Households with hard floors and short rugs want the daily dust, crumbs and hair gone without pushing a machine. They need a small round robot vacuum cleaner that drives itself under beds and sofas, turns away from furniture and stairs, and can also wipe the floor damp. It cleans at random until its battery is low; no map is asked for. The owner empties it from above without tools, and changes the cloth and battery at home. It must stop when lifted.

The buyer is an appliance maker that supplies several brands, so the outside must take other colours without new tooling. It has a toolroom, presses, plastics machines, metal forming, painting, machining and assembly lines, with outside suppliers for castings, electronics, motors, rubber, textiles, springs and fasteners.

The robot works indoors at 5 to 35 °C, among fine dust, long hair and damp.

| Need | Target or limit |
|---|---|
| Volume | 100,000 a year |
| Body width | at most 290 mm |
| Height | at most 70 mm |
| Mass, bin empty | at most 1.3 kg |
| Dust bin | 0.35 litres, 0.1 kg of dirt |
| Running time | 90 minutes on a charge |
| Average power | about 10 W |
| Swept path | at least 250 mm |
| Driving speed | 0.15 to 0.25 m/s |
| Dirt | hair, crumbs, grit up to 1 mm |
| Carpet edges and sills | 5 mm |
| Touch on furniture | felt over the front 100°, at no more than 5 N |
| Life | 600 runs, or 900 hours |
| Safety | IEC 60335-2-2; with the bin out, no child's finger reaches the fan |
| Charger, given | 12 V, 0.6 A, plug 5.5 x 2.1 mm |
| Handset, given | infrared, 38 kHz, from any side |

# The design

**What the robot has to carry and push**

With 0.1 kg of dirt, I plan for 1.25 kg, or 12.3 N. A front caster takes about 2.5 N, the damp cloth about 3 N and each driven wheel about 3.4 N; these shares are estimates. Cloth drag at a friction of 0.5 is 1.5 N. The hardest moment is a 5 mm sill. A wheel of 24 mm radius then has a lever of √(24² − 19²) = 14.7 mm, so the 5.7 N that it bears once the cloth has lifted asks 84 N mm. By moments about the axle, only about 1 N is then left on the caster.

**Everything side by side, because of the sofa**

Stacking the battery under the bin would be compact in plan. But with the same bin, 10 mm of ground clearance, a 2 mm floor, a 19 mm pack, 46 mm of covered bin and a 2 mm lid make 79 mm, over the limit of 70. So the units lie side by side in a tub 260 mm across: caster and battery in front, bin in the middle, wheels beside it, fan behind. Over the bin the lid rises to a crown at 65 mm.

A roller brush would beat rugs better. I allow 5 W and 150 g for it and its drive. At 15 W, 90 minutes need 22.5 Wh, more than two 18650 cells of 2.6 Ah hold, and a third cell brings the robot to about 1.35 kg. Two side brushes and a suction slot do the work instead.

The brushes turn at x ±83 with a radius of 56 mm, so they sweep 278 mm. Their inner reach leaves 54 mm in the middle, which the 70 mm slot covers.

**Lifting grit with a small fan**

The slot is 12 mm wide at its mouth and narrows to a throat of 70 x 5.5 mm. At 2.7 litres a second the air rises there at 7 m/s. In the bin's slightly wider chimney it is 6.5 m/s at the foot, which is marginal for 1 mm grit. A wider throat would need a bigger fan.

The filter's pleats unfold to about 45 cm², so air passes them at 0.6 m/s for 150 Pa. I expect 400 Pa from a 55 mm impeller at this flow. That is 1.1 W of air power from 3 mN m at 12,000 rpm, or 3.8 W at the shaft. Foam gaskets seal each joint that opens with the bin. The fan's inlet has a moulded grid with gaps of 4 mm.

**Wheels that follow the floor**

Rigid wheels would hang free once a sill lifts the caster or the nozzle. Each wheel therefore sits on an arm that swings about its own motor's axis, 39.5 mm ahead, and can drop 8 mm.

The 370 motor gives 1 mN m at 6,000 rpm. Three spur stages, 10:40, 10:40 and 10:48, make 76.8:1, so the wheel turns at 78 rpm and the robot runs at 0.196 m/s. With about 65 % efficiency the wheel has 50 N mm, or 2.1 N of thrust. The current limit of 0.25 A allows about 90 N mm against the sill's 84, too close on an assumed efficiency. Grip comes first: at a friction of 0.7, two wheels hold about 4.8 N.

Each tension spring, stretched by 7 mm, pulls about 4.4 N at a lever of 18.6 mm, which puts 2.1 N on the tyre. That is less than the wheel's load, so in steady driving on a flat floor the arm rests on its upper stop and the body keeps its height; hard thrust can lift it a little. A switch closes at 5.5 mm of drop and tells the controller that the robot has been lifted.

The 4 mm axle runs in two sintered bushes. The full 12.3 N on one wheel, 9.3 mm inboard of the inner bush, bends it with 114 N mm, or 19 MPa. Acetal gears mesh only with nylon ones, as like plastics wear each other.

**Getting the front over a sill**

The caster's fork has skids that start above 10 mm and slope at 30° to 2 mm above the floor. The nozzle's lip, at 5 mm, and the mop plate, at 2.7 mm, have ramps in front. The brush hubs are shallow cones.

**A bumper that can't crush its switches**

Infrared alone misses black furniture, so a bumper of 124° backs up three forward sensors. It slides 2.5 mm on two posts. At rest, its hooks hold two switches pressed; a knock releases one or both within 0.8 mm, or 1.2 with the switches' tolerance, and so never drives a switch to its end.

Two springs of 0.26 N/mm, compressed by 5.5 mm, hold 2.9 N in all. Release takes 3.3 N head-on, or 3.5 at that tolerance. The springs absorb about 9 of the 24 N mm in a full-speed knock, and a solid stop takes the rest.

**Seeing stairs before the caster gets there**

Three sensors look down through the floor. The front one is 28.8 mm ahead of the trailing caster's contact, which leaves 0.15 s at full speed. A mirror cone in the dome throws the handset's light from all round onto one receiver.

Nothing looks for stairs behind the robot, so it may back up only over floor that it has just crossed. The driven wheels can slip and wouldn't tell how far that is. The caster's roller therefore carries a ring magnet, magnetised across its diameter, under a Hall latch that hangs from the main board to just above the well's roof. At 18 mm I expect about 6 mT, and the latch needs 4 at most. The steel of cells and stem may take some of that, so the count is to be tested before release.

Each half turn of the roller is 25 mm. The controller leaves out the first two of a straight run, as the caster may still be swinging round. It backs up for less time than the rest would take at 0.26 m/s, the speed of unloaded wheels on a full pack. Any turn, backing up, lifting or new start clears the count.

**Plastics for 100,000 a year**

At this volume the shells, cases and gears are injection moulded. The structure is ABS, with 2 mm shell walls; sensor windows are polycarbonate, tyres TPE. Most pieces open in a straight pull, with draft on walls and bosses; at several places where the mould's halves shut on each other, the parting leans by 3°. Gaskets, scraper, film flap and cloth are die-cut. The wheels' axles, the caster's stem and its roller pin are cold-headed steel. The grey ring and bumper frame are separate pieces, so a brand's colour is a change of granulate.

Motors, switches, bushes, latch, magnet, battery pack and connectors are bought.

**Power and leads**

Wheels take 0.30 A, brushes 0.16, fan 0.8 and electronics 0.1: 1.36 A at 7.4 V, or 10 W. In 90 minutes that uses 2.04 of the pack's 2.6 Ah.

The main board lies between the brush motors, with sockets along its edges. Fan and power leads follow the bin's well in moulded guides, outside the air path. Wheel leads have slack at the pivots. Bump switches and receiver use a smaller plug series, so they can't go into a motor's socket.

**Building it from above**

Caster, nozzle and the stair sensors' lenses go into the tub from below. Sensor boards, wheel drives, brush drives and fan follow from above. The bumper is lowered with slack springs, pushed home and locked by two retainers. Then come the boards and the top shell, screwed from below. The bin goes in, the lid is laid in its bearings and the ring snaps over its pins. Battery, brushes and mop go on last, and come off without opening the housing.

**Check against the brief**

- Volume: not shown. The processes suit 100,000 a year, but mould cavities, cycle times and assembly hours have to be worked out.
- Width 260 mm, or 262 mm from the bumper to the rear and 278 mm across the bristles, and height 65 mm, against 290 and 70: met.
- Mass: met on an estimate of 1.15 kg, against 1.3.
- Bin: the walls enclose about 0.41 litres, of which chimney and filter leave about 0.36 for dirt, against 0.35: met. A bin 5 mm shallower, under a lid at 60 mm, would lose 0.047 litres over its 95 cm² and keep only 0.31, so the lid rises to 65 mm, still under 70.
- Running time and power: met by calculation at 10 W with a new pack, which has 21 % in hand. With a pack aged by several hundred runs: to be tested. Below 79 % of its capacity it misses the 90 minutes; if that comes before 600 runs, the pack needs larger cells.
- Swept path 278 mm, against 250: met. Speed 0.196 m/s, against 0.15 to 0.25: met at 7.4 V. On a full pack, lightly loaded wheels can pass 0.25, so there the controller has to lower their voltage.
- Hair, crumbs and grit of 1 mm, also on short rugs: to be tested. The air speed has little margin, and hard crumbs thicker than 5 mm don't pass under the nozzle's lip. If grit falls back, the chimney has to be as narrow as the throat.
- Sill of 5 mm: to be tested. The torque has less than a tenth in hand, so the current limit may have to rise, and a wheel climbing from rest needs a friction of 0.77, more than the 0.7 assumed, and the cloth's drag of 0.75 N a wheel raises that to about 1.2 until it lifts. From rest that is a miss, so when the caster's roller makes no half turn in half a second of driving forwards, the controller backs off as far as it may, or turns away, and takes the sill at speed. At a friction of 0.7 the grip then lacks at most 2.2 N over the first 1.1 mm of the wheel's way up, or 2.4 N mm, and of the 24 N mm in full speed about 15 outlast the knock on the edge.
- Touch: 3.3 to 3.5 N head-on, against 5, is met; slanting knocks, which should register up to about 56° from ahead, are to be tested. A start with the bumper already against furniture can miss: there the wheels' grip, less the cloth's drag, is only 3.3 N, so the bumper's springs have to be softer.
- Life: to be tested; brushed motors are the likely limit, and a fan motor that fails before 900 hours must give way to a brushless one.
- Safety standard: to be tested. Child's finger: met, as the grid's 4 mm gaps stop even the 5.6 mm test finger.
- Charger: met by the 5.5 x 2.1 mm socket, rated 24 V and 2 A.
- Handset: the 38 kHz receiver fits it. Reception from behind, where ring and lid hide the dome from light flatter than about 15°, is to be tested. If it fails, the dome has to stand higher.
- Colours and stop when lifted: met by separate trim and the drop switches, which close at 5.5 of the wheels' 8 mm.
- Emptying from above and changing the cloth: met, without tools. Changing the battery: met, with a screwdriver for the hatch's two screws.
- Turning away from stairs, wiping damp, and work among dust, hair and damp at 5 to 35 °C: to be tested.

There are four more weak spots, of which the last three stay open. Without encoders on its driven wheels the robot neither drives exactly straight nor knows where it has been; random cleaning needs neither. There is no stop button beyond the main switch; the buyer has to say whether that will do. No sensor looks for stairs behind the robot. As it could fall on someone below, a rear stair sensor has to be added; until then the limit on backing up stands, though the robot may then stick in tight corners. The open lid tips the robot at about 5.6 N on its edge, so it needs bearings that let it go at less.

design.py (build123d, millimetres) builds the pieces and their assembly, and ends with product, the parts list, where each made piece names the folder of its shop programs. Its other words: bodies: what moves as one, the first standing still; joins: how the copies of a body hold; joints: a tree, each at 0 in the pose drawn; stops: copies that meet at the end of a range; couples: gears, screws, belts and cables; followers: pushed along until they touch; rolls: how it runs on the floor; springs: their two ends; cables: drawn only; order: each copy with the way it comes from, and how far; show: about six seconds of the product at work; along: threaded on before the wire is fixed; limbs: a latch, tab or flap that bends as part of its piece; yearly: how many are made in a year; spec: the ratings, loads, sizes and flows of such a product; drives: what moves each axis; tools: tool points with their payload. Part 1 of 4:

FILE: design.py
"""Round robot vacuum cleaner. The bumper faces -y, so the robot's left side is +x."""
import math
from functools import cache

from build123d import *


# Body
BODY_R, HEIGHT = 130, 65
FLOOR_Z, WALL = 10, 2  # ground clearance; shell wall
FLOOR_TOP = FLOOR_Z + WALL
SEAM_Z, RIM_Z = 45, 46.2  # the top shell sits on the chassis; edge of the shoulder
SHOULDER_MID = (118, 51.6)
RING_R, RING_Z = 106, 55.2
LID_R, LID_Z, LID_EDGE_Z, LID_GAP = 91, 58, 57.3, 0.6
LID_BROW = (76, 63.5)  # radius and height from which the lid slopes down to its edge, outside the bin's corners
DECK_Z = 52.5  # deck under the lid
DECK_UNDER = DECK_Z - WALL
DRAFT, SIDE_DRAFT, BAND_DRAFT = 0.6, 1.5, 2  # ribs and bosses; side wall; edges of the bumper
SHUT_OFF = 3  # lean of the edges along which the halves of a mould shut on each other
COVE, RIB_COVE = 0.8, 0.5  # inside corners between walls; roots of ribs and bosses
SIDES = (1, -1)  # left, right
DOME_Y, DOME_D, DOME_Z, REFLECTOR_D, REFLECTOR_Z = -114.2, 15.2, 55.6, 12.2, 57
DOME_SHANK, DOME_BORE, MIRROR_TIP_Z, COLLAR_FOOT_Z, RECEIVER_Z = (12.2, 3.2), 10.4, 52, 47.6, 46.4
HINGE_Y, HINGE_Z, KNUCKLE_W, KNUCKLE_R, LID_OPEN, NOTCH_Y = 97, 53.7, 14, 3.5, 100, 101.4
LID_PIN_D, LID_PIN_X, KNUCKLE_SLOT, LID_RIB_Z = 5, 11.2, KNUCKLE_W / 2 + 0.4, 52.75  # trunnions, their bearings and the foot of the lid's ribs
TAIL_R, TAIL_STOP, TAIL_ARC = 6.2, 222, 15  # the open lid's tail bears under the deck, at this angle from +y
LATCH_Y, LATCH_PUSH, LATCH_POP, STRIKER_Z = -80, 1, 3, 51  # push-to-open latch
RING_HOOKS, CATCH_Z = [(36, 91.5), (83, 53), (86, -48), (23.5, -95.7)], 46.5  # on each side
TOWERS, TOWER_Z = [(53, -101), (76, 30), (98, 66), (64, 98)], 40  # screws of the top shell on each side

# Bumper: an arc about a centre that lies one stroke ahead of the body's
BUMPER_R, BUMPER_WALL, BUMPER_ARC, BUMPER_FOOT_Z, BUMPER_CORNER = 129.5, 2.2, 62, 21, 11
BUMPER_TOP_R, BUMPER_TOP_Z, BUMPER_GAP, BUMPER_BLEND = 122.6, 50, 0.4, 3
BUMPER_STROKE = 2.5
WINDOW_R, WINDOW_Z, WINDOW_H, WINDOW_ARC = BUMPER_R - 0.05, 32.8, 16.4, 59.3
BACKING_R, BODY_WALL = BUMPER_R - BUMPER_WALL, 1.8  # the bumper body behind frame and window
BUMPER_PEGS, BUMPER_PEG_Z = (-40, 0, 40), 43.6
GUIDE_X, GUIDE_Z, GUIDE_D = 38.5, 28, 5  # guide posts
BULKHEAD_Y, BULKHEAD_T, BULKHEAD_Z, RETAINER_PITCH = -105.7, 3.4, 32, 13
FORK_L = 7  # the retainer's fork fills this room between bulkhead and washer; without it the spring is slack
BUMPER_SPRING = dict(wire=0.5, outer=8, active_coils=5, free_length=17, fitted_length=11.5)  # 1.4 N at rest
BUMP_SWITCH, HOOK_X = (19.2, -113.4, 24.8), (22.1, 26.2, 28.3)  # the hook that holds its lever: toe, stem's inner and outer face
SWITCH_PITCH, SWITCH_T, SWITCH_HINGE = 6.5, 5.8, (-5.4, 5.3)  # 13 x 6 long-stroke detector switch
LEVER_L, LEVER_LIFT, SWITCH_SWING = 10.8, 25, 23  # its tip travels 4.2 and switches after 1.2, at a swing of 7 degrees
DROP_HELD, BUMP_HELD = 14, 11.5  # the wheel's cam presses the tip 1.3 past the switching point, the bumper's hook 0.8
DROP_TIP, BUMP_TIP = (SWITCH_HINGE[1] + 0.15 + LEVER_L * math.sin(math.radians(LEVER_LIFT - held)) for held in (DROP_HELD, BUMP_HELD))

# Gears: module 0.5, the pinions shifted out and the wheels in
MODULE, PRESSURE, SHIFT, BACKLASH = 0.5, 20, 0.4, 0.08
PINION_TEETH, STAGE_TEETH, AXLE_TEETH, BRUSH_TEETH = 10, 40, 48, 55
PIN_D, MOTOR_D, MOTOR_HOLES, CAN_EDGE = 2, 24.4, 17, 0.8
GEAR_BORE, SHAFT_SEAT, IMPELLER_SEAT = PIN_D + 0.1, 1.95, 1.97  # running on a pin; pressed on a motor's knurled shaft of 2
AXLE_BUSH, JOURNAL_BUSH, BRUSH_BUSH = (4, 8, 4), (3, 6, 4), (8, 10, 5.5)  # bore, outside, length; a gear's hub or a shaft's shoulder shuts each one in
CASTER_BUSH, CASTER_FLANGE, BRUSH_FLANGE = (4, 8, 8), (12, 2), (15, 1)
BUSH_PLAY, BUSH_GRIP = 0.06, 0.005  # a seat is tight by this share of its diameter: 10 MPa in the boss, which oily ABS bears for good

# Wheel drives
WHEEL_X, WHEEL_Y, WHEEL_R, WHEEL_W, HUB_R, TREADS, SPOKES = 95, 20, 24, 14, 20.5, 20, 6
STAGE = MODULE * (PINION_TEETH + STAGE_TEETH) / 2
ARM = 2 * STAGE + MODULE * (PINION_TEETH + AXLE_TEETH) / 2
WHEEL_RATIO = STAGE_TEETH**2 * AXLE_TEETH / PINION_TEETH**3
CASE_X, PIVOT_Z = 103, 27  # the motor's face and axis
ARM_SLOPE = math.asin((PIVOT_Z - WHEEL_R) / ARM)
PIVOT_Y = WHEEL_Y - ARM * math.cos(ARM_SLOPE)
CASE_R, CASE_PLATE, CASE_DEPTH, SLEEVE_R, SLEEVE_L = 14.6, 2.4, 13.4, 14.2, 25
SADDLE_R, MOTOR_SCREW_Z = SLEEVE_R - 0.1, 2  # the sleeve tapers to 0.14 less than its saddle; seat of the motor's screws
TRUNNION_D, TRUNNION_X = 8, 120.7
EAR_U, EAR_R = 55.5, 2.6
CASE_SCREWS = [(-10.8, 0), (1.5 * STAGE, 11.8), (1.5 * STAGE, -11.8), (EAR_U, 0)]
WHEEL_DROP, LUG_U, LUG_R, LUG_T = 8, 61, 1.3, 3.5  # the lug above the rear ear meets the floor when the wheel has dropped
DROP_SLOPE = math.asin((PIVOT_Z - WHEEL_R + WHEEL_DROP) / ARM)
DROP = math.degrees(DROP_SLOPE - ARM_SLOPE)
LUG_V = (FLOOR_TOP + LUG_R - PIVOT_Z + LUG_U * math.sin(DROP_SLOPE)) / math.cos(DROP_SLOPE)
AXLE_D, AXLE_JOURNAL_D, AXLE_FLAT, AXLE_FLAT_END = AXLE_BUSH[0] - BUSH_PLAY, JOURNAL_BUSH[0] - BUSH_PLAY, 1.5, -2.5
AXLE_SEAT, AXLE_BOSS_Z = AXLE_D - 0.06, 5.3
AXLE_Z, AXLE_KNURL, AXLE_GROOVE = (-14.9, 13.2, 17.2), (6.5, 12.5), (3.2, -13.7, -13.05)  # wheel end, shoulder, journal's end
HORN_V, SPRING_X, ANCHOR_Y, ANCHOR_Z, EYE_POST_D, EYE_ROOM = 18.6, 109.5, 50, 42.5, 4.4, 3.35  # the posts that the spring's eyes go round
# The spring keeps the tyre's grip while the mop carries the robot. Its pull fades as the wheel drops, so that thrust doesn't lift the body far.
WHEEL_SPRING = dict(wire=0.7, outer=6.1, active_coils=24, free_length=66.3, fitted_length=73.3)
SADDLE_X, COVER_Z, COVER_T, COVER_PITCH = 80.5, 41.6, 1.6, 36
CAM_D, SWITCH_BOSS_Z = 3.6, 38.2
DROP_SWITCH = (94.4, PIVOT_Y + HORN_V * math.sin(DROP_SLOPE) + CAM_D / 2 + DROP_TIP, COVER_Z + COVER_T)  # it closes at 5.5 of the wheel's drop

# Side brushes
BRUSH_X, BRUSH_Y, BRUSH_R = 83, -59, 56
TUFTS, STRANDS, STRAND_W, FAN_OUT, BRISTLE_Z = 16, 5, 0.7, 4.6, 7.2
BRUSH_HUB_R, BRUSH_HUB_Z, BRUSH_SQUARE, BRUSH_JOURNAL_D = 12, 4.3, 5, BRUSH_BUSH[0] - 0.14
BARB_Z, BARB_W, BRUSH_SPLIT = 6.4, 3, (3, 13.2)  # the ledge in the hub that the barbs catch under; width and top of the split
FELT = (BRUSH_BUSH[0], 16)  # hole and outside of the washer that keeps hair out
BRUSH_STAGE = MODULE * (PINION_TEETH + BRUSH_TEETH) / 2
BRUSH_LINE = 48  # the gear train runs this far forward of the inward direction
BRUSH_GEAR_Z, BRUSH_COVER_Z, BRUSH_MOTOR_Z = 15.6, 22.4, 24.2
GEAR_HUB_D, END_PLAY, GATE_ROOM, THRUST_RING, AXLE_THRUST_RING = 3.9, 0.2, 0.8, (3, 4), (3.6, 4.8)  # a gear's gate stays clear of the cover, and a hub or ring takes the thrust
BRUSH_EARS = [(-20, 0), (36, 17), (36, -17)]

# Caster
CASTER_Y, TRAIL, ROLLER_R, ROLLER_W = -100, 7, 8, 9  # a newton of load steers it with 2.1 N mm, against 0.8 of friction in the oiled bush
CASTER_WELL_R, CASTER_ROOF_Z, FORK_DECK_Z, SKID_Z = 15.7, 22.8, 17, 2
ROLLER_MAGNET, ROLLER_SENSOR_Y = (5.5, 11, 3), -87.7  # bore, outside, thickness; the sensor's leads, behind the caster's bush
CASTER_BUSH_Z = CASTER_ROOF_Z - CASTER_FLANGE[1]
CASTER_SOCKET_Z = CASTER_BUSH_Z + CASTER_BUSH[2] - 0.1
STEM_D, STEM_Z, STEM_COLLAR_D, STEM_KNURL, STEM_GROOVE = CASTER_BUSH[0] - BUSH_PLAY, (15, 31), 6.5, (15.6, 19), (3.2, 29.1, 29.75)  # the clip leaves 0.3 of end play
ROLLER_PIN_L, ROLLER_PIN_HEAD, ROLLER_PIN_SEAT = 14.1, (3.2, 0.7), PIN_D - 0.06

# Air path: slot, flap, bin, filter, fan, outlet, grille; the fan gives 550 Pa when shut and 2.7 litres a second at 400
SLOT_Y, SLOT_L, SLOT_W, NOZZLE_Z, NOZZLE_SCREW_X = -27, 70, 12, 5, 48
THROAT_W, NOZZLE_RAMP = 5.5, 5.4  # the air rises at 7 m/s through throat and chimney, which lifts grit of 1 mm
THROAT_Y = SLOT_Y + (SLOT_W - THROAT_W) / 2
SCRAPER_Y, SCRAPER_T = -18.6, 1
BIN_Y, BIN_L, BIN_W, BIN_Z, BIN_TOP, BIN_WALL, BIN_DRAFT = 1, 122, 82, 14.1, 59, 1.5, 1
BIN_REAR = BIN_Y + BIN_W / 2
CHIMNEY_Z, GRIP_W, RECESS_L, RECESS_Z = 33.5, 28, BIN_L + 25.6, 43
PORT_Z, PORT_L, PORT_H = 34, 52, 14
GUARD_HOLES, GUARD_GAP, GUARD_BAR = 10, 4, 1.3  # a grid in the fan's port keeps a child's finger from the impeller
BIN_KEY_X, BIN_KEY_Y = 20, -32  # ribs that stand in the recess under the flap's shelf: turned round, the bin stops 17 proud
GASKET_T, GASKET_WEB, GASKET_GAP = 3, 3, 2  # soft open-cell foam of 10 kPa, squeezed by a third
COVER_SEAL_Z, COVER_LIP_Z, FILTER_STOP = 54.3, 52.8, (50, 47.8)  # width and foot of the tongues that keep the filter down
FILTER_L, FILTER_H, FILTER_T, PLEATS, FILTER_GASKET_T, FILTER_GAP = 66, 32, 6, 18, 2, 1.45
FILTER_TAB, FILTER_PANE = (24, 12), FILTER_L / 3 - 1.5  # the pitch of the grid's three openings
FAN_Y, IMPELLER_R, IMPELLER_Z, BLADES, BLADE_TOP_Z, EYE_R = 80, 27.5, 12.8, 9, 19.8, 20.5
SCROLL_R, TONGUE = (29.5, 35.5), 55
OUTLET_FLARE, OUTLET_FRONT, OUTLET_END, OUTLET_Z = (6, 28), 30, (60.5, 52), 34.6  # from the fan's axis: the outlet widens and rises to cover the grille
VOLUTE_Z, VOLUTE_T, PLENUM_Z, FAN_EAR_X = 22, 1.6, 45.4, 41.5
FAN_MOTOR_Z, FAN_MOTOR_D, FAN_MOTOR_FLATS, FAN_MOTOR_L, BOOT_T = 20.7, 24.2, 18.3, 26.9, 1.2
GRILLE, GRILLE_Z = [18.5 + 4.5 * k for k in range(10)], 24

# Battery and mop
BAY_Y, BAY_L, BAY_W, BAY_Z, HATCH_SCREW_X = -63.4, 78, 38.2, 31, 43.5
PACK_X, PACK_L, PACK_W, PACK_H, PACK_LEAD, PACK_PAD_T = -2.6, 69, 37.4, 19, (-71, 21), 3
MOP_Y, MOP_R, MOP_Z, MOP_HOOK, MOP_CATCH_Z, CLOTH_T, CLOTH_LAP = 54, 116, 2.7, (74, 74), 16, 3, 2  # the floor presses the cloth by a tenth
MOP_RAMP, MOP_RAMP_R, MOP_HOOK_W, MOP_BARB_INSET = 8, 4.5, (8, 12), 1  # the left and the right hook differ, so that the plate goes on one way only

# Boards
BOARD_T = 1.6
MAIN_AT, MAIN_L, MAIN_W = (0, -73.5, 35), 92, 55
MAIN_HOLES = [(42, 23.5), (-42, 23.5), (24, -23.5), (-24, -23.5)]
SOCKETS = {  # JST sockets of the main board: poles, x, y, angle. The battery's hangs below it, into the bay.
    "battery": (3, 35.5, 13, 270), "fan": (2, 20, 23.5, 0), "power": (6, -26, 23.5, 0),
    "left wheel": (4, 42, 12, 90), "left brush": (2, 42, 2.5, 90), "left cliff": (3, 42, -6, 90), "left eye": (3, 42, -15.5, 90),
    "right wheel": (4, -42, 12, 90), "right brush": (2, -42, 2.5, 90), "right cliff": (3, -42, -6, 90), "right eye": (3, -42, -15.5, 90),
    "left bump": (2, 32, -23.5, 0), "right bump": (2, -32, -23.5, 0),
    "front cliff": (3, -13, -23.5, 0), "front eye": (3, -2, -23.5, 0), "receiver": (3, 13, -23.5, 0)}
# Like plugs have like pins. The bump switches and the receiver take the smaller ZH series, so that they fit no motor's or sensor's socket.
SERIES = {name: "ZH" if name in ("left bump", "right bump", "receiver") else "PH" for name in SOCKETS}
HEADERS = {"PH": (2, 1.9, 4.5, 6, 8), "ZH": (1.5, 1.5, 3.5, 4.5, 5.6)}  # pitch, length beyond the pitches, width, height, height with the plug
CABLE_X, CABLE_Z, CABLE_GUIDES = 66.3, 39, (4, 26)  # the way of the fan's and the power board's leads along the bin's well
POWER_Z, POWER_HOLES = 29, [(-50.5, 104.5), (-15.7, 118.5)]
POWER_OUTLINE = [(-12, 112.5), (-12, 122.5), (-31, 122.5), (-55, 111), (-55, 99), (-31, 99)]
POWER_PADS, PAD_PITCH, ROCKER_PADS, ROCKER_PITCH = (-38, 101.5), 2, (-16.8, 112.8), 3
JACK_AT, JACK_Z, JACK_TAGS = (-25.5, 109.3), POWER_Z + BOARD_T + 6.5, [(0, 0, 0), (0, 6, 0), (-4.7, 3, 90)]
ROCKER_Y, ROCKER_Z = 125.7, 33  # sunk, so that a wall can't switch the robot off
BUTTON_AT, BUTTON_ANGLE, BUTTON_FLANGE_Z, BUTTON_STROKE, BUTTON_PLAY, KEY_D, KEY_H = (-41, 110), 20, 45.5, 0.25, 0.5, 3.5, 5
CLIFFS, CLIFF_Z = [(121.8, 0), (118.2, 67), (118.2, -67)], 17.5  # radius, and angle from the front
CLIFF_EYE, CLIFF_SCREW, CLIFF_PADS, LENS_T, DIVIDER = 3.6, 11.5, -9.5, 1, (1.2, 4.8)  # the side sensors are read in the gaps between the black tufts
EYE_Y, EYE_Z, EYE_PITCH, EYE_ARC, EYE_PADS = -108.5, 29, 18, 54, (0, 1.2)
EYE_X, EYE_TUNNEL, HOOD_Y, HOOD_WALL, HOOD_BASE = 4.2, 4.4, (-2.1, -16.6), 1.2, 1.5
EYE_HOLE, EYE_BAR = (6, 8.5), 3.4  # and look through a hole of their own; the bar between the holes covers the window's glint
RECEIVER_Y, RECEIVER_PITCH, RECEIVER_PADS = -113, 24, (7.5, 5)

# Thread-forming screws for plastics and their pilot holes
SCREW, SMALL_SCREW, CASE_SCREW, SWITCH_SCREW = (2.6, 8), (2.2, 6.5), (2.2, 8), (1.7, 10)
PILOT, SMALL_PILOT, SWITCH_PILOT = 2.05, 1.75, 1.35

CUT = Mode.SUBTRACT


def lean(height, draft=DRAFT):
    """What a drafted face moves over a height."""
    return abs(height) * math.tan(math.radians(draft))


def polar(r, angle):
    return r * math.cos(math.radians(angle)), r * math.sin(math.radians(angle))


def both(*places):
    """The places on the left side, then their mirror images."""
    return [(s * x, y) for s in SIDES for x, y in places]


def spot(frame, x=0, y=0, z=0):
    """A point of a frame in the product's coordinates."""
    return tuple((frame * Pos(x, y, z)).position)


# Frames of the units. On the arm, x runs from the pivot to the axle and z outward.
ARMS = [Plane((s * CASE_X, PIVOT_Y, PIVOT_Z), (0, math.cos(ARM_SLOPE), -math.sin(ARM_SLOPE)), (s, 0, 0)).location for s in SIDES]
BRUSHES = [Pos(s * BRUSH_X, BRUSH_Y) * Rot(0, 0, 270 - s * (90 - BRUSH_LINE)) for s in SIDES]
CLIFF_FRAMES = [Rot(0, 0, angle) * Pos(0, -r) * Rot(0, 0, 180 * (angle > 0)) for r, angle in CLIFFS]
BUMPER, CASTER, FAN = Pos(0, -BUMPER_STROKE), Pos(0, CASTER_Y), Pos(0, FAN_Y)
EYE_ANGLES = (0, EYE_ARC, -EYE_ARC)
EYES = [BUMPER * Rot(0, 0, angle) * Pos(0, EYE_Y + BUMPER_STROKE, EYE_Z) for angle in EYE_ANGLES]  # each looks square through the window
DOME = Pos(0, DOME_Y)
BUTTON = Pos(*BUTTON_AT) * Rot(0, 0, BUTTON_ANGLE)
BIN_BACK = Pos(0, BIN_REAR, BIN_Z) * Rot(90 - BIN_DRAFT, 0, 0)  # y up the bin's rear wall, z into the bin
ROCKER = Pos(0, ROCKER_Y, ROCKER_Z) * Rot(-90 - SIDE_DRAFT, 0, 0)  # y down the panel, z outward
BUMP_SWITCHES = [Pos(s * x, y, z + SWITCH_T * (s < 0)) * Rot(0, 90 - 90 * s, 0) for x, y, z in [BUMP_SWITCH] for s in SIDES]
DROP_SWITCHES = [Pos(s * x, y, z + SWITCH_T * (s > 0)) * Rot(180, 90 - 90 * s, 0) for x, y, z in [DROP_SWITCH] for s in SIDES]

COVER_SCREWS = both((SADDLE_X, PIVOT_Y - COVER_PITCH / 2), (SADDLE_X, PIVOT_Y + COVER_PITCH / 2))
BRUSH_SCREWS = [spot(b, u, v)[:2] for b in BRUSHES for u, v in BRUSH_EARS]
MAIN_SCREWS = [(x + MAIN_AT[0], y + MAIN_AT[1]) for x, y in MAIN_HOLES]
RETAINER_SCREWS = both((GUIDE_X - RETAINER_PITCH / 2, BULKHEAD_Y), (GUIDE_X + RETAINER_PITCH / 2, BULKHEAD_Y))
CLIFF_SCREWS = [spot(f, CLIFF_SCREW)[:2] for f in CLIFF_FRAMES]
CLIFF_HOLES = [spot(f, s * CLIFF_EYE)[:2] for f in CLIFF_FRAMES for s in SIDES]
FAN_SCREWS, HATCH_SCREWS, NOZZLE_SCREWS = both((FAN_EAR_X, FAN_Y)), both((HATCH_SCREW_X, BAY_Y)), both((NOZZLE_SCREW_X, SLOT_Y))
RECEIVER_SCREWS = both((RECEIVER_PITCH / 2, RECEIVER_Y))
CENTRE = [(0, 0)]


# Sketches

def rect(x, y, length, width, r=0):
    with BuildSketch() as s:
        with Locations((x, y)):
            RectangleRounded(length, width, r) if r else Rectangle(length, width)
    return s.sketch


def outline(*corners, r=0):
    """A polygon, rounded all over by r, or at each corner that has a radius as its third number."""
    points = [corner[:2] for corner in corners]
    anticlockwise = sum(a[0] * b[1] - b[0] * a[1] for a, b in zip(points, points[1:] + points[:1])) > 0
    face = Face(Wire.make_polygon(points if anticlockwise else points[::-1]))
    for x, y, radius in (corner for corner in corners if len(corner) == 3):
        face = face.fillet_2d(radius, face.vertices().sort_by_distance((x, y, 0))[:1])
    return face.fillet_2d(r, face.vertices()) if r else face


def stadium(x0, x1, r, y=0):
    with BuildSketch() as s:
        with Locations(((x0 + x1) / 2, y)):
            SlotCenterToCenter(x1 - x0, 2 * r)
    return s.sketch


def flatted(d, flats):
    """A circle with two flats."""
    with BuildSketch() as s:
        Circle(d / 2)
        Rectangle(d + 1, flats, mode=Mode.INTERSECT)
    return s.sketch


@cache
def teeth(count):
    """Involute teeth. A pinion has a tooth toward +x, a wheel a gap toward -x."""
    pinion, angle = count == PINION_TEETH, math.radians(PRESSURE)
    shift, pitch = SHIFT if pinion else -SHIFT, MODULE * count / 2
    base, root = pitch * math.cos(angle), pitch - MODULE * (1.25 - shift)
    tip = pitch + MODULE * (1 + shift - 0.1 * pinion)
    thick = MODULE * (math.pi / 2 + 2 * shift * math.tan(angle)) - BACKLASH * (not pinion)
    involute = lambda a: math.tan(a) - a
    half = lambda r: math.degrees(thick / (2 * pitch) + involute(angle) - involute(math.acos(min(1, base / r))))
    foot, step = base if pinion else root, 360 / count
    edges = []
    for k in range(count):
        a = k * step + (0 if pinion else 180 + step / 2)
        rise, fall = ([polar(r, a + way * half(r)) for r in (foot, (foot + tip) / 2, tip)] for way in (-1, 1))
        gap = [fall[0], *[polar(root, a + turned) for turned in (half(foot), step - half(foot)) if pinion], polar(foot, a + step - half(foot))]
        edges += [Edge.make_three_point_arc(*rise), Edge.make_line(rise[2], fall[2]), Edge.make_three_point_arc(*fall[::-1])]
        edges += [Edge.make_line(p, q) for p, q in zip(gap, gap[1:])]
    return Face(Wire(edges))


# Features: each adds to the piece that is being built, or cuts it

def level(shape, z):
    """The edges that lie flat at a height."""
    return shape.edges().filter_by(Plane.XY).filter_by_position(Axis.Z, z - 0.01, z + 0.01)


def inside_corners(shape, *heights):
    return ShapeList(edge for z in heights for edge in level(shape, z) if edge.is_interior)


def upright_corners(shape, reach):
    """Inside corners that stand upright, within a reach of the centre line."""
    return ShapeList(edge for edge in shape.edges().filter_by_position(Axis.X, -reach, reach) if abs((edge % 0.5).Z) > 0.99 and edge.is_interior)


def blended(prism, height, root, end):
    """A prism on z = 0 that flares into its floor by the radius root, and whose top is rounded by the radius end."""
    if end:
        prism = prism.fillet(end, level(prism, height))
    if root:
        floor = Solid.make_cylinder(2 * BODY_R, WALL, Plane.XY.offset(-WALL))
        standing = prism + floor
        prism = standing.fillet(root, level(standing, 0).sort_by(SortBy.LENGTH)[:-1]) - floor
    return prism


def pad(sketch, z0, z1, mode=Mode.ADD, draft=DRAFT, at=(Location(),), root=0, end=0):
    """The sketch at z0, extruded to z1 and narrowing by the draft, with the radius root at z0 and end at z1."""
    prism = blended(extrude(sketch, abs(z1 - z0), dir=(0, 0, 1), taper=draft, mode=Mode.PRIVATE), abs(z1 - z0), root, end)
    add([frame * Pos(0, 0, z0) * (prism if z1 > z0 else prism.mirror(Plane.XY)) for frame in at], mode=mode)


def turn(points, places=CENTRE, mode=Mode.ADD, at=Location()):
    """An (r, z) outline revolved about each place."""
    solid = revolve(Plane.XZ * outline(*points), Axis.Z, mode=Mode.PRIVATE)
    add([at * Pos(x, y) * solid for x, y in places], mode=mode)


def post(places, z0, z1, d, mode=Mode.ADD, draft=DRAFT, at=Location()):
    """Round posts or cored holes, d across at z0 and narrowing toward z1."""
    turn([(0, z0), (d / 2, z0), (d / 2 - lean(z1 - z0, draft), z1), (0, z1)], places, mode, at)


def boss(places, z0, z1, d, mode=Mode.ADD, root=RIB_COVE, end=0):
    """Posts or cored holes with rounded corners."""
    pad(Face(Wire.make_circle(d / 2)), z0, z1, mode, at=[Pos(x, y) for x, y in places], root=root, end=end)


def bore(places, z0, z1, d, lead=0.3, at=Location(), mode=CUT):
    """Holes with a lead-in chamfer at z0."""
    turn([(0, z0), (d / 2 + lead, z0), (d / 2, z0 + math.copysign(lead, z1 - z0)), (d / 2, z1), (0, z1)], places, mode, at)


def pilot(places, z0, z1, d, at=Location(), mode=CUT):
    """Cored holes for thread-forming screws, open at z0 and d across at half their depth."""
    r, taper = d / 2, lean(z1 - z0) / 2
    turn([(0, z0), (r + taper + 0.3, z0), (r + taper, z0 + math.copysign(0.3, z1 - z0)), (r - taper, z1), (0, z1)], places, mode, at)


def bush_seat(places, z, way, bush, mode=CUT):
    """The seat that a bush is pressed into until it is flush at z."""
    bore(places, z, z + way * bush[2], bush[1] * (1 - BUSH_GRIP), mode=mode)


def peg(places, z0, z1, d, at=Location()):
    """Pins with a chamfered tip at z1."""
    turn([(0, z0), (d / 2, z0), (d / 2, z1 - math.copysign(0.3, z1 - z0)), (d / 2 - 0.3, z1), (0, z1)], places, at=at)


def across(sketch, x0, x1, mode=Mode.ADD):
    """A (y, z) sketch extruded along x."""
    extrude(Plane.YZ.offset(x0) * sketch, x1 - x0, dir=(1, 0, 0), mode=mode)


def along(sketch, y0, y1, mode=Mode.ADD):
    """An (x, z) sketch extruded along y."""
    extrude(Plane.XZ.offset(-y0) * sketch, y1 - y0, dir=(0, 1, 0), mode=mode)


def hook(x, y, z0, z1, barb_z, thick, wide, barb=0.55, ramp=0, inset=0.3):
    """A snap arm from z0 to z1 whose barb faces away from the centre line. With a ramp it pulls off again."""
    s, way = math.copysign(1, x), math.copysign(1, z1 - z0)
    pad(rect(x, y, thick, wide), z0, z1)
    face, tip = x + s * (thick / 2 - lean(z1 - z0) - 0.1), x + s * (thick / 2 + barb)
    along(outline((face, barb_z), (tip, barb_z + way * ramp), (tip, barb_z + way * (ramp + 0.5)), (face, z1)), y - wide / 2 + inset, y + wide / 2 - inset)


def band(z0, z1, arc, corner, round_top=False, grow=0, end_lean=1, inner=112, outer=138):
    """A patch of the front, to both sides by the angle arc, with round lower corners or round ends. It narrows inward by its draft."""
    start = arc - math.degrees(corner / BUMPER_R)
    ends, edges = [], []
    for r in (inner, outer):
        more = grow + (r - BUMPER_R) * math.tan(math.radians(BAND_DRAFT))
        low, high, turning = z0 - more, z1 + more, corner + more
        with BuildSketch(Plane.XZ.offset(r)) as end:
            with BuildLine():
                if round_top:
                    ThreePointArc((0, low), (turning, low + turning), (0, high))
                    Line((0, high), (0, low))
                else:
                    turn_in = JernArc((0, low), (1, 0), turning, 90 - end_lean)
                    Polyline(turn_in @ 1, ((turn_in @ 1).X + lean(high - (turn_in @ 1).Y, end_lean), high), (0, high), (0, low))
            make_face()
        ends.append(end.sketch)
        edges.append([(r, low), (r, high)])
    with BuildPart() as patch:
        revolve(Rot(0, 0, -90 - start) * (Plane.XZ * outline(*edges[0], *edges[1][::-1])), Axis.Z, 2 * start)
        cap = Rot(0, 0, start) * loft(ends, ruled=True, mode=Mode.PRIVATE)
        add([cap, cap.mirror(Plane.YZ)])
    return patch.part


def window_band(grow=0):
    return band(WINDOW_Z - WINDOW_H / 2, WINDOW_Z + WINDOW_H / 2, WINDOW_ARC, WINDOW_H / 2, True, grow)


def bumper_band(grow=0, end_lean=1):
    return band(BUMPER_FOOT_Z, HEIGHT, BUMPER_ARC, BUMPER_CORNER, grow=grow, end_lean=end_lean)


def bumper_opening():
    return bumper_band(BUMPER_GAP, SHUT_OFF)


def hoop(r0, r1, z0, z1):
    return [(r0, z0), (r1, z0), (r1, z1), (r0, z1)]


# Shells

CASTER_TOP, ANCHORS = CASTER_ROOF_Z + 1.8, both((SPRING_X, ANCHOR_Y))
BOSSES = [(COVER_SCREWS, COVER_Z), (MAIN_SCREWS, MAIN_AT[2]), (POWER_HOLES, POWER_Z), (BRUSH_SCREWS, BRUSH_COVER_Z), (FAN_SCREWS, VOLUTE_Z)]
IDLER_PINS, IDLER_PIN_Z = [spot(b, BRUSH_STAGE)[:2] for b in BRUSHES], BRUSH_GEAR_Z - 3
BRUSH_BOSS_Z = FLOOR_Z + BRUSH_BUSH[2] - BRUSH_FLANGE[1]


def bin_well():
    """Open toward the fan and notched for the finger recesses. The bin stands on four feet, and two ribs keep it against the fan's gasket."""
    top, front = DECK_UNDER - 0.2, BIN_Y - BIN_W / 2 - 0.05
    rib = outline((front - 2.2, FLOOR_TOP), (front, FLOOR_TOP), (front, BIN_Z), (front - lean(top - 2 - BIN_Z, BIN_DRAFT), top - 2), (front - 1.4, top), (front - 2.2, top))
    wall = rect(0, BIN_Y, BIN_L + 6, BIN_W + 6, 11)
    guides = [Pos(x, y) for x, y in both(*[(CABLE_X, y) for y in CABLE_GUIDES])]  # the finger recesses close the front two over the leads
    with BuildPart() as well:
        pad(wall, FLOOR_TOP, top)
        pad(rect(0, 0, 7, 2), FLOOR_TOP, RECESS_Z - 0.4, at=guides)
        fillet(upright_corners(well.part, CABLE_X), COVE)
        pad(wall, FLOOR_TOP, top, root=WALL / 2)
        pad(rect(0, BIN_Y, BIN_L + 2.6, BIN_W + 2.6, 9.3), top, FLOOR_TOP, CUT, end=WALL / 2)
        pad(rect(0, BIN_REAR + 2, 74, 8), top, FLOOR_TOP, CUT)
        pad(rect(0, BIN_Y, BIN_L + 10, GRIP_W + 5), top, RECESS_Z - 0.4, CUT)
        boss(both((52, -10), (52, 32)), FLOOR_TOP, BIN_Z, 3.5)
        for s in SIDES:
            across(rib, s * 45 - 1, s * 45 + 1)
            pad(rect(s * BIN_KEY_X, (front - 2 + BIN_KEY_Y) / 2, 1.8, BIN_KEY_Y - front + 2), FLOOR_TOP, CHIMNEY_Z - BIN_WALL - 1)
        pad(rect(0, 0, 2.6, 5), RECESS_Z, CABLE_Z - 4, CUT, at=guides)
        roof = BAY_Z + 1.8  # of the battery's bay, which runs into the front wall
        face = BIN_Y - BIN_W / 2 - 3 + lean(roof - FLOOR_TOP)
        across(outline((face + 1, roof - 1), (face - 1, roof - 1), (face - 1, roof), (face, roof, COVE), (face + lean(1), roof + 1), (face + 1, roof + 1)), 2 - BAY_L / 2, BAY_L / 2 - 2)
    return well.part


def battery_and_caster_wells():
    eye_posts = both((EYE_PITCH / 2, EYE_Y))
    with BuildPart() as wells:
        pad(rect(0, BAY_Y, BAY_L + 3.6, BAY_W + 3.6, 3.8), FLOOR_TOP, BAY_Z + 1.8, root=WALL / 2)
        boss(HATCH_SCREWS, FLOOR_TOP, 18.5, 5.6)
        pad(rect(0, BAY_Y, 2 * HATCH_SCREW_X, 3.6), FLOOR_TOP, 18.5)
        boss([(0, CASTER_Y)], FLOOR_TOP, CASTER_TOP, 2 * CASTER_WELL_R + 3.6, root=WALL / 2)
        pad(rect(0, CASTER_Y - CASTER_WELL_R - 1.7, 11, 2.4), FLOOR_TOP, CLIFF_Z - 0.3)  # ties the well to the front cliff sensor
        boss([(0, CASTER_Y)], CASTER_TOP, CASTER_SOCKET_Z, CASTER_BUSH[1] + 3.8, root=COVE)
        boss(eye_posts, CASTER_TOP, EYE_Z, 4.6)
        pilot(eye_posts, EYE_Z, EYE_Z - 5.5, SMALL_PILOT)
    return wells.part


def wheel_saddles():
    """On the left side: the two bearings of the arm, the rib that its sleeve's end runs on, and the spring's post."""
    with BuildPart() as saddles:
        for x, wide, r, top in ((SADDLE_X, COVER_PITCH - 3, SADDLE_R, 25), (CASE_X - SLEEVE_L - 1.2, 24, MOTOR_D / 2 + 0.5, 21)):
            pad(rect(x, PIVOT_Y, 1.9, wide), FLOOR_TOP, top, root=RIB_COVE)
            post([(PIVOT_Y, PIVOT_Z)], x - 1.2, x + 1.2, 2 * r, CUT, 0, Plane.YZ.location)
        pad(rect(TRUNNION_X, PIVOT_Y, 3.2, 14), FLOOR_TOP, PIVOT_Z + 6)
        across(u_slot(PIVOT_Y, PIVOT_Z, TRUNNION_D / 2 + 0.1), TRUNNION_X - 2, TRUNNION_X + 2, CUT)
        boss(ANCHORS[:1], FLOOR_TOP, ANCHOR_Z - EYE_ROOM, 7.2, root=COVE)
        post(ANCHORS[:1], ANCHOR_Z - EYE_ROOM, ANCHOR_Z + EYE_ROOM, EYE_POST_D)
        pilot(ANCHORS[:1], ANCHOR_Z + EYE_ROOM, ANCHOR_Z - 4.5, SMALL_PILOT)
        pad(rect(SPRING_X, ANCHOR_Y + 6, 1.6, 7), FLOOR_TOP, 30)
    return saddles.part


def bumper_bulkhead():
    """On the left side: the slot for the bumper's post and the pedestal of its switch."""
    x, y, z = BUMP_SWITCH
    with BuildPart() as bulkhead:
        pad(rect(GUIDE_X, BULKHEAD_Y, RETAINER_PITCH, BULKHEAD_T + 2 * lean(GUIDE_Z - FLOOR_TOP)), FLOOR_TOP, BULKHEAD_Z, root=COVE)
        boss(RETAINER_SCREWS[:2], FLOOR_TOP, BULKHEAD_Z, 5)
        pilot(RETAINER_SCREWS[:2], BULKHEAD_Z, BULKHEAD_Z - 6.5, SMALL_PILOT)
        along(u_slot(GUIDE_X, GUIDE_Z, GUIDE_D / 2 + 0.15), BULKHEAD_Y - 3, BULKHEAD_Y + 3, CUT)
        pad(rect(x, y, SWITCH_PITCH + 4, 2.4, 1), FLOOR_TOP, z)
        post([(x - SWITCH_PITCH / 2, y)], FLOOR_TOP, z, 4.3)
        pilot([(x - SWITCH_PITCH / 2, y)], z, z - 9, SWITCH_PILOT)
        post([(x + SWITCH_PITCH / 2, y)], z, z + 4, 1.95)
    return bulkhead.part


def screw_bosses(places, top, hole=PILOT, d=5.4):
    with BuildPart() as bosses:
        boss(places, FLOOR_TOP, top, d + 2 * lean(top - FLOOR_TOP))
        pilot(places, top, max(top - 9, FLOOR_TOP), hole)
    return bosses.part


def towers_and_bushes():
    with BuildPart() as stands:
        boss(both(*TOWERS), FLOOR_TOP, TOWER_Z, 9.6, root=WALL / 2)
        boss(both((BRUSH_X, BRUSH_Y)), FLOOR_TOP, BRUSH_BOSS_Z, BRUSH_BUSH[1] + 4.4, root=WALL / 2)
        boss(IDLER_PINS, FLOOR_TOP, BRUSH_GEAR_Z - 0.4, 5)
        pad(stadium(-CLIFF_EYE, CLIFF_EYE, 3.8), FLOOR_TOP, CLIFF_Z, at=CLIFF_FRAMES, root=RIB_COVE)
        for (x, y), wide in zip(both((MOP_HOOK[0] + 1.7, MOP_HOOK[1])), MOP_HOOK_W):  # catches of the mop
            pad(rect(x, y, 1.6, wide + 0.6), FLOOR_TOP, MOP_CATCH_Z)
    return stands.part


@cache
def chassis_cores():
    """Hollows that are open below."""
    with BuildPart() as cores:
        pad(rect(0, BAY_Y, BAY_L, BAY_W, 2), FLOOR_Z, BAY_Z, end=COVE)
        for s in SIDES:  # ribs at the side walls keep the pack off its plug, and leave the plug free to the fingers
            pad(rect(PACK_X + PACK_L / 2 + 1.1, BAY_Y + s * (BAY_W / 2 - 1.5), 1.6, 5), BAY_Z, BAY_Z - 13, CUT)
        seat = stadium(-CLIFF_EYE, CLIFF_EYE, 3.9) + rect(0, 0, 2 * (CLIFF_EYE + 3.8 + GATE_ROOM), 2.8)  # with room for the lens's gate at either end
        pad(seat - rect(0, 0, *DIVIDER), FLOOR_Z, FLOOR_Z + LENS_T, draft=2, at=CLIFF_FRAMES)  # the lenses lie flush
        boss([(0, CASTER_Y)], FLOOR_Z, CASTER_ROOF_Z, 2 * CASTER_WELL_R, root=0, end=COVE)
        post(both(*TOWERS), FLOOR_Z, TOWER_Z - WALL, 6.3)
        post(ANCHORS, FLOOR_Z, ANCHOR_Z - 6, 3.8)
        post(RETAINER_SCREWS, FLOOR_Z, BULKHEAD_Z - 8, 2.4)
        for places, top in BOSSES[:3]:
            post(places, FLOOR_Z, top - 10.5, 3.2)
    return cores.part


def chassis_holes():
    with BuildPart() as holes:
        bore(CLIFF_HOLES, FLOOR_Z + LENS_T, CLIFF_Z, 5.2, mode=Mode.ADD)  # a black divider stays between each pair
        bore(both(*TOWERS), TOWER_Z - WALL, TOWER_Z, 2.9, mode=Mode.ADD)
        bush_seat(both((BRUSH_X, BRUSH_Y)), BRUSH_BOSS_Z, -1, BRUSH_BUSH, Mode.ADD)
        bore(IDLER_PINS, BRUSH_GEAR_Z - 0.4, IDLER_PIN_Z, PIN_D + 0.02, mode=Mode.ADD)
        bush_seat([(0, CASTER_Y)], CASTER_ROOF_Z, 1, CASTER_BUSH, Mode.ADD)
        pilot(HATCH_SCREWS, FLOOR_Z, 17.2, PILOT, mode=Mode.ADD)
        _, x, y, _ = SOCKETS["battery"]
        pad(rect(MAIN_AT[0] + x + 0.4, MAIN_AT[1] + y, 5.4, 9.4), BAY_Z + 1.8, BAY_Z - COVE)  # for the battery's socket
    return holes.part


def tub_section(inset=0):
    """Half the section of the tub's outside, or of its inside."""
    foot, z = BODY_R - lean(SEAM_Z - FLOOR_Z, SIDE_DRAFT) - inset, FLOOR_Z + inset
    with BuildSketch(Plane.XZ) as section:
        Polygon((0, z), (foot, z), (BODY_R - inset, SEAM_Z), (0, SEAM_Z), align=None)
        fillet([v for v in section.vertices() if v.X > 1 and v.Y == z], 0.8 if inset else 2.5)
    return section.sketch


def switch_niche(wall=0):
    """The room for the main switch in the rear wall, open below, or the outside of its walls."""
    with BuildPart() as niche:
        pad(rect(0, 10, 20.5 + 2 * wall, 35.5 + 2 * wall, 2 + wall), 6, -wall, draft=10, at=[ROCKER], end=COVE + 0.8 * wall)
    return niche.part


def side_and_floor():
    wheel_gap = [(86.8, -5.8), (102.6, -5.8), (102.6, -25), (119.1, -25), (119.1, -11), (122, -11), (122, 30), (121, 36.2), (119.3, 37.2), (103.4, 37.2), (103.4, 45), (86.8, 45)]
    with BuildPart() as tub:
        revolve(tub_section(), Axis.Z)
        add(revolve(tub_section(WALL), Axis.Z, mode=Mode.PRIVATE) - switch_niche(WALL), mode=CUT)
        add([bumper_opening(), switch_niche()], mode=CUT)
        pad(rect(0, 0, 13.7, 8.5), 1, -WALL - 1, CUT, 0, [ROCKER])  # cut-out of a 15 x 10.5 rocker switch
        for s in SIDES:  # wheel openings
            pad(outline(*[(s * x, y) for x, y in wheel_gap]), FLOOR_Z, FLOOR_TOP, CUT, 0)
        pad(rect(0, THROAT_Y, SLOT_L, THROAT_W, 2), FLOOR_Z, FLOOR_TOP, CUT, 0)  # suction slot
        bore(NOZZLE_SCREWS, FLOOR_TOP, FLOOR_Z, 2.5)
        for (x, y), wide in zip(both((MOP_HOOK[0] - 0.4, MOP_HOOK[1])), MOP_HOOK_W):
            pad(rect(x, y, 2.6, wide + 0.6), FLOOR_Z, FLOOR_TOP, CUT, 0)
        along(Sketch() + rear_openings(), 108, BODY_R + 1, CUT)
    return tub.part


def make_chassis():
    """The tub that carries every unit."""
    left = [wheel_saddles(), bumper_bulkhead()]
    with BuildPart() as chassis:
        add(side_and_floor())
        add([bin_well(), battery_and_caster_wells(), towers_and_bushes(), *left, *[part.mirror(Plane.YZ) for part in left],
             *[screw_bosses(places, top) for places, top in BOSSES], screw_bosses(CLIFF_SCREWS, CLIFF_Z, SMALL_PILOT, 4.7)])
        add([chassis_cores(), chassis_holes()], mode=CUT)
    return chassis.part


def u_slot(x, z, r):
    """A bearing that is open above and flares by two degrees."""
    with BuildSketch() as s:
        with BuildLine():
            seat = CenterArc((x, z), r, 182, 176)
            Polyline(seat @ 1, (x + r + lean(10, 2), z + 10), (x - r - lean(10, 2), z + 10), seat @ 0)
        make_face()
    return s.sketch


def rear_openings():
    """Grille slots, and the hole for the grip of a 5.5 x 2.1 plug."""
    return [rect(x, GRILLE_Z, 2.4, 20, 1.1) for x in GRILLE] + [rect(JACK_AT[0], JACK_Z, 11, 11, 5.4)]


def shoulder_section(drop=0, deck=DECK_Z):
    """Half the section of all that lies under the shoulder and the deck."""
    arc = [(r, z - drop) for r, z in ((BODY_R - 0.02, RIM_Z), SHOULDER_MID, (RING_R + 0.3, RING_Z))]
    with BuildSketch(Plane.XZ) as section:
        with BuildLine():
            ThreePointArc(*arc)
            Polyline(arc[2], (RING_R + 0.2, deck - drop), (0, deck - drop), (0, 0), (BODY_R, 0), (BODY_R, SEAM_Z - drop), arc[0])
        make_face()
    return section.sketch


def shell_underside():
    """Half the section of the room under the top shell"""
    arc = (BODY_R - 2.4, SEAM_Z), (SHOULDER_MID[0], SHOULDER_MID[1] - 2.2), (RING_R + 2.2, DECK_Z)
    with BuildSketch(Plane.XZ) as section:
        with BuildLine():
            ThreePointArc(*arc)
            Polyline(arc[2], (RING_R + 2.1, DECK_UNDER), (0, DECK_UNDER), (0, 0), (BODY_R + 1, 0), (BODY_R + 1, SEAM_Z), arc[0])
        make_face()
        fillet(section.vertices().group_by(Axis.Y)[-1], 1.5 * COVE)
    return section.sketch


def at_hinge(r, angle):
    """A (y, z) point about the lid's axis."""
    return HINGE_Y + polar(r, angle)[0], HINGE_Z + polar(r, angle)[1]


def finger_trough():
    """The outside of both finger recesses"""
    with BuildPart() as trough:
        pad(rect(0, BIN_Y, RECESS_L + 3.6, GRIP_W + 4, 5), DECK_UNDER, RECESS_Z, draft=SHUT_OFF, root=COVE)
    return trough.part


def make_top_shell():
    """The shoulder."""
    with BuildPart() as hanging:
        post(both(*TOWERS), 54, TOWER_Z, 5.4)
        pilot(both(*TOWERS), TOWER_Z, 54, PILOT - 0.05)
        post(RECEIVER_SCREWS, 54, RECEIVER_Z, 4.8)
        post([(0, DOME_Y + 0.6)], 55, COLLAR_FOOT_Z, DOME_D + 0.5)
        for s in SIDES:
            pad(rect(s * TRUNNION_X, PIVOT_Y, 2.2, TRUNNION_D), 52, PIVOT_Z + TRUNNION_D / 2 + 0.1)  # closes the trunnion's saddle
            pad(rect(s * (CASE_X + CASE_DEPTH + 1.2), WHEEL_Y, 2.2, 8), 52, WHEEL_R + CASE_R - 1)  # upper stop of the wheel
        pad(stadium(ARM / 2, ARM, CASE_R + 0.3), CASE_DEPTH - 1, LID_TOP + 1, CUT, 0, ARMS)
        pad(stadium(-2, 2, 5.6), 54, BUTTON_FLANGE_Z + 1.2 + BUTTON_PLAY, at=[BUTTON])
        pad(rect(0, 0, 1.4, 6.4), DECK_UNDER, CATCH_Z, at=[Pos(x, y) for x, y in both(*[(x + 1.45, y) for x, y in RING_HOOKS])])  # catches of the ring's hooks
        revolve(shoulder_section(0.8), Axis.Z, mode=Mode.INTERSECT)
    with BuildPart() as shell:
        revolve(shoulder_section(), Axis.Z)
        revolve(shell_underside(), Axis.Z, mode=CUT)
        turn([(BODY_R - 3.6, SEAM_Z + 1.2), (BODY_R - 3.5, SEAM_Z - 2), (BODY_R - 2.5, SEAM_Z - 2), (BODY_R - 2.2, SEAM_Z), (BODY_R - 2.2, SEAM_Z + 1.2)])  # lip inside the tub
        with BuildPart(mode=CUT) as notch:  # notch for the bumper's top, one stroke clear of it all round
            add(bumper_band(BUMPER_GAP))
            post(CENTRE, 0, HEIGHT + 1, 2 * (BUMPER_TOP_R - BUMPER_GAP - BUMPER_STROKE), CUT, 0, BUMPER)
            split(bisect_by=Plane.XY.offset(TOWER_Z))
            fillet(notch.edges().filter_by(lambda edge: abs((edge % 0.5).Z) > 0.99).sort_by_distance((0, 0, RIM_Z))[:2], BUMPER_BLEND)
        add(hanging.part)
        pilot(RECEIVER_SCREWS, RECEIVER_Z, RECEIVER_Z + 5.5, SMALL_PILOT)
        pad(stadium(-2, 2, 4.2), BUTTON_FLANGE_Z + 1.2, 55, CUT, at=[BUTTON])
        pad(stadium(-2, 2, 4.8), BUTTON_FLANGE_Z + 1.2 + BUTTON_PLAY, BUTTON_FLANGE_Z + 2.5 + BUTTON_PLAY, CUT, 30, [BUTTON])  # leads the button in

        # seat of the dome, level with the deck
        turn([(0, COLLAR_FOOT_Z), (DOME_D / 2 - 0.1, COLLAR_FOOT_Z), (DOME_D / 2, 49), (DOME_D / 2 - 0.05, DECK_Z), (0, DECK_Z)], at=DOME)
        post(CENTRE, HEIGHT, DECK_Z, DOME_D + 0.5, CUT, at=DOME)
        pad(rect(0, -RING_R - 0.5, 6.5, 3), HEIGHT, DECK_Z, CUT)
        post(CENTRE, COLLAR_FOOT_Z, DECK_Z, DOME_SHANK[0] + 0.25, CUT, at=DOME)

        # opening for the bin, with a finger recess at each end
        add(finger_trough())
        pad(rect(0, BIN_Y, RECESS_L, GRIP_W + 0.4, 3.2), DECK_Z, RECESS_Z + 1.8, CUT, SHUT_OFF)
        pad(rect(0, BIN_Y, BIN_L + 2.6, BIN_W + 2.6, 9.3), DECK_Z, RECESS_Z - 1, CUT)
        pad(rect(0, LATCH_Y, 8.1, 7.1), DECK_Z, DECK_UNDER, CUT, 0)
        pad(rect(0, 0, 2.3, 6.4), DECK_Z, DECK_UNDER, CUT, 0, [Pos(x, y) for x, y in both(*[(x - 0.4, y) for x, y in RING_HOOKS])])

        # bearings of the lid, and the slot whose front stops its tail
        pad(rect(0, HINGE_Y - 2.3, 2 * LID_PIN_X, 13.4), DECK_UNDER, DECK_UNDER - 1.9)
        pad(rect(0, 0, LID_PIN_X - KNUCKLE_SLOT, 8.4), DECK_Z, HINGE_Z + 0.3, at=[Pos(x, y) for x, y in both(((LID_PIN_X + KNUCKLE_SLOT) / 2, HINGE_Y + 0.5))])
        across(u_slot(HINGE_Y, HINGE_Z, LID_PIN_D / 2 + 0.1), -LID_PIN_X - 0.3, LID_PIN_X + 0.3, CUT)
        near, far = at_hinge(3.7, TAIL_STOP), at_hinge(TAIL_R + 2, TAIL_STOP)
        across(outline((near[0] - 0.1, HEIGHT), near, far, (HINGE_Y + TAIL_R + 0.5, far[1]), (HINGE_Y + TAIL_R + 0.7, HEIGHT)), -KNUCKLE_SLOT, KNUCKLE_SLOT, CUT)
    return shell.part


RING_HOLLOW = [(LID_R + 2.2, DECK_Z), (LID_R + 2.35, 55.9), (99, 55), (RING_R - 2.1, 53.9), (RING_R - 2, DECK_Z)]
LID_PIN_ROOM = (0, HINGE_Y, 2 * LID_PIN_X + 1, LID_PIN_D + 0.6), HINGE_Z + LID_PIN_D / 2 + 0.15  # the ring keeps the trunnions down


def make_ring():
    inner, outer = LID_R + LID_GAP, RING_R - 0.1
    crown = (outer - 0.04, RING_Z), (99, 56.85), (inner + 0.4, LID_Z)
    with BuildSketch(Plane.XZ) as full:
        with BuildLine():
            top = ThreePointArc(*crown)
            Polyline(top @ 1, (inner + 0.1, LID_Z - 0.3), (inner, DECK_Z), (outer, DECK_Z), top @ 0)
        make_face()
    with BuildPart() as ring:
        revolve(full.sketch, Axis.Z)
        turn(RING_HOLLOW, mode=CUT)
        pad(rect(0, NOTCH_Y - 6, KNUCKLE_W + 0.7, 12), DECK_Z, HEIGHT, CUT, 1)
        across(u_slot(HINGE_Y, -HINGE_Z, LID_PIN_D / 2 + 0.15).mirror(Plane.XZ), -LID_PIN_X - 0.5, LID_PIN_X + 0.5, CUT)
        for x, y in both(*RING_HOOKS):
            pad(rect(x + math.copysign(0.33, x), y, 2.1, 6.1), 55.6, DECK_Z)
            hook(x, y, DECK_Z, CATCH_Z - 2.6, CATCH_Z - 0.05, 1.4, 6)
    return ring.part


TAIL_TIP = at_hinge(TAIL_R, TAIL_STOP + LID_OPEN + TAIL_ARC)

def lid_ribs():
    """They fan out from the knuckle, which bears over twice the 5.6 N at the open lid's edge that tip the robot"""
    with BuildPart() as ribs:
        pad(rect(0, -20, 1.25, 41), HEIGHT - 1, LID_RIB_Z, at=[Pos(3.1 * k, LID_R - 3.3) * Rot(0, 0, 12 * k) for k in range(-2, 3)])
        turn([(LID_R / 2, HEIGHT - 1.5), (LID_R - 15, LID_RIB_Z), (LID_R, LID_RIB_Z), (LID_R, LID_Z - 0.8), (LID_BROW[0], LID_BROW[1] - 1)], mode=Mode.INTERSECT)
    return ribs.part


def make_lid():
    with BuildPart() as lid:
        with BuildSketch(Plane.XZ):
            with BuildLine():
                r, z = LID_BROW
                top = ThreePointArc((5, HEIGHT), (LID_R / 2, HEIGHT - 0.5), (r, z))
                under = ThreePointArc((5, HEIGHT - WALL), (LID_R / 2, HEIGHT - 0.5 - WALL), (r - 0.4, z - WALL))
                Polyline(top @ 1, (LID_R - 0.6, LID_Z), (LID_R - 0.15, LID_Z - 0.25), (LID_R, LID_EDGE_Z), (LID_R - 0.9, LID_Z - WALL), under @ 1)
                Polyline(under @ 0, (0, HEIGHT - WALL), (0, HEIGHT), top @ 0)
            make_face()
        revolve(axis=Axis.Z)
        turn([(LID_R - 4, LID_Z), (LID_R - 3.9, 54.5), (LID_R - 2.9, 54.5), (LID_R - 2.8, LID_Z)])  # stiffening rib
        with BuildSketch() as knuckle:
            with BuildLine():
                stop = TAIL_STOP + LID_OPEN
                back, belly = CenterArc((HINGE_Y, HINGE_Z), KNUCKLE_R, 35, 53), CenterArc((HINGE_Y, HINGE_Z), LID_PIN_D / 2 + 0.4, 200, stop - 200)
                Polyline(back @ 1, (LID_R, LID_EDGE_Z), (LID_R - 3.4, LID_EDGE_Z), (LID_R - 3.3, LID_RIB_Z), belly @ 0)
                Polyline(belly @ 1, at_hinge(TAIL_R, stop), TAIL_TIP, (TAIL_TIP[0] - 0.02, TAIL_TIP[1] + 1), back @ 0)  # tail
            make_face()
        across(knuckle.sketch, -KNUCKLE_W / 2, KNUCKLE_W / 2)
        add(lid_ribs())
        pad(stadium(-0.9, 0.9, 0.65), HINGE_Z - KNUCKLE_R, HINGE_Z + 1.4, CUT, at=[Location((x, HINGE_Y - 0.3), 90) for x, _ in both((1.55, 0), (4.65, 0))])  # cored against sink
        for s in SIDES:
            peg([(HINGE_Y, HINGE_Z)], 0, s * LID_PIN_X, LID_PIN_D, Plane.YZ.location)  # trunnions
        turn([(0, LID_Z + 2.9), (1.55, LID_Z + 2.9), (1.5, STRIKER_Z + 1.4), (1.6, STRIKER_Z + 1), (1, STRIKER_Z), (0, STRIKER_Z)], [(0, LATCH_Y)])  # striker
        pad(rect(0, 0, 1.2, 4.4), LID_Z + 2.9, DECK_Z + 1, at=[Pos(0, LATCH_Y) * Rot(0, 0, a) for a in (0, 90)])  # its ribs push the latch
    return lid.part


def make_dome():
    """Dark to the eye and clear to infrared, like the window."""
    r, inner, (shank, deep) = DOME_D / 2, DOME_BORE / 2, DOME_SHANK
    with BuildPart() as dome:
        turn([(inner - 0.1, DECK_Z - deep), (shank / 2 - 0.3, DECK_Z - deep), (shank / 2 - 0.04, DECK_Z - deep + 0.5), (shank / 2, DECK_Z),  # shank
              (r, DECK_Z), (r - 0.1, DOME_Z - 0.5), (r - 0.55, DOME_Z), (inner, DOME_Z)])
    return dome.part


def make_reflector():
    """The bright, ringed cap of the dome. Its underside is a hollow-sided cone that throws level light from all round down onto the receiver"""
    r, spigot, top = REFLECTOR_D / 2, DOME_BORE / 2 - 0.05, REFLECTOR_Z
    rings = [(r - 0.7, top), (4.5, top), (3.9, top - 0.45), (3.3, top), (2.5, top), (1.9, top - 0.45), (1.3, top - 0.2), (0, top - 1)]
    with BuildPart() as reflector:
        with BuildSketch(Plane.XZ):
            with BuildLine():
                cone = ThreePointArc((0.4, MIRROR_TIP_Z), (2.5, MIRROR_TIP_Z + 1.65), (spigot - 0.02, DOME_Z - 0.5))
                Polyline(cone @ 1, (spigot, DOME_Z), (r, DOME_Z), (r - 0.03, top - 0.6), *rings, (0, MIRROR_TIP_Z), cone @ 0)
            make_face()
        revolve(axis=Axis.Z)
    return reflector.part


def make_start_button():
    """Flush with the rear of the shoulder and lit from below by the two lamps. Its stem is pressed onto the key's plunger"""
    crown = BUTTON.inverse() * revolve(shoulder_section(), Axis.Z, mode=Mode.PRIVATE)
    key_top = POWER_Z + BOARD_T + KEY_H
    with BuildPart() as button:
        pad(stadium(-2, 2, 4), BUTTON_FLANGE_Z + 1.2, 55)
        add(crown, mode=Mode.INTERSECT)
        pad(stadium(-2, 2, 5.2), BUTTON_FLANGE_Z, BUTTON_FLANGE_Z + 1.2, draft=0)
        post(CENTRE, BUTTON_FLANGE_Z, key_top - 1, 6)
        bore(CENTRE, key_top - 1, key_top, KEY_D - 0.06, 0.2)
        pad(rect(0, 0, 1.2, 7), key_top - 1, key_top + 5, CUT)  # the split end springs over the plunger
        post(CENTRE, key_top, 49.2, 2.8, CUT)
        post(both((4.1, 0)), BUTTON_FLANGE_Z, 49.2, 1.6, CUT)
    return button.part


# Bumper

FRONT = Plane.XZ.location  # x across, y up, z forward


def bumper_section():
    """Half the section of all that lies behind the frame's face."""
    with BuildSketch(Plane.XZ) as section:
        Polygon((0, FLOOR_Z), (BUMPER_R, FLOOR_Z), (BUMPER_R, RIM_Z + 0.6), (BUMPER_TOP_R, BUMPER_TOP_Z), (0, BUMPER_TOP_Z), align=None)
        fillet([v for v in section.vertices() if v.X == BUMPER_R and v.Y > FLOOR_Z], 2.5)
    return section.sketch
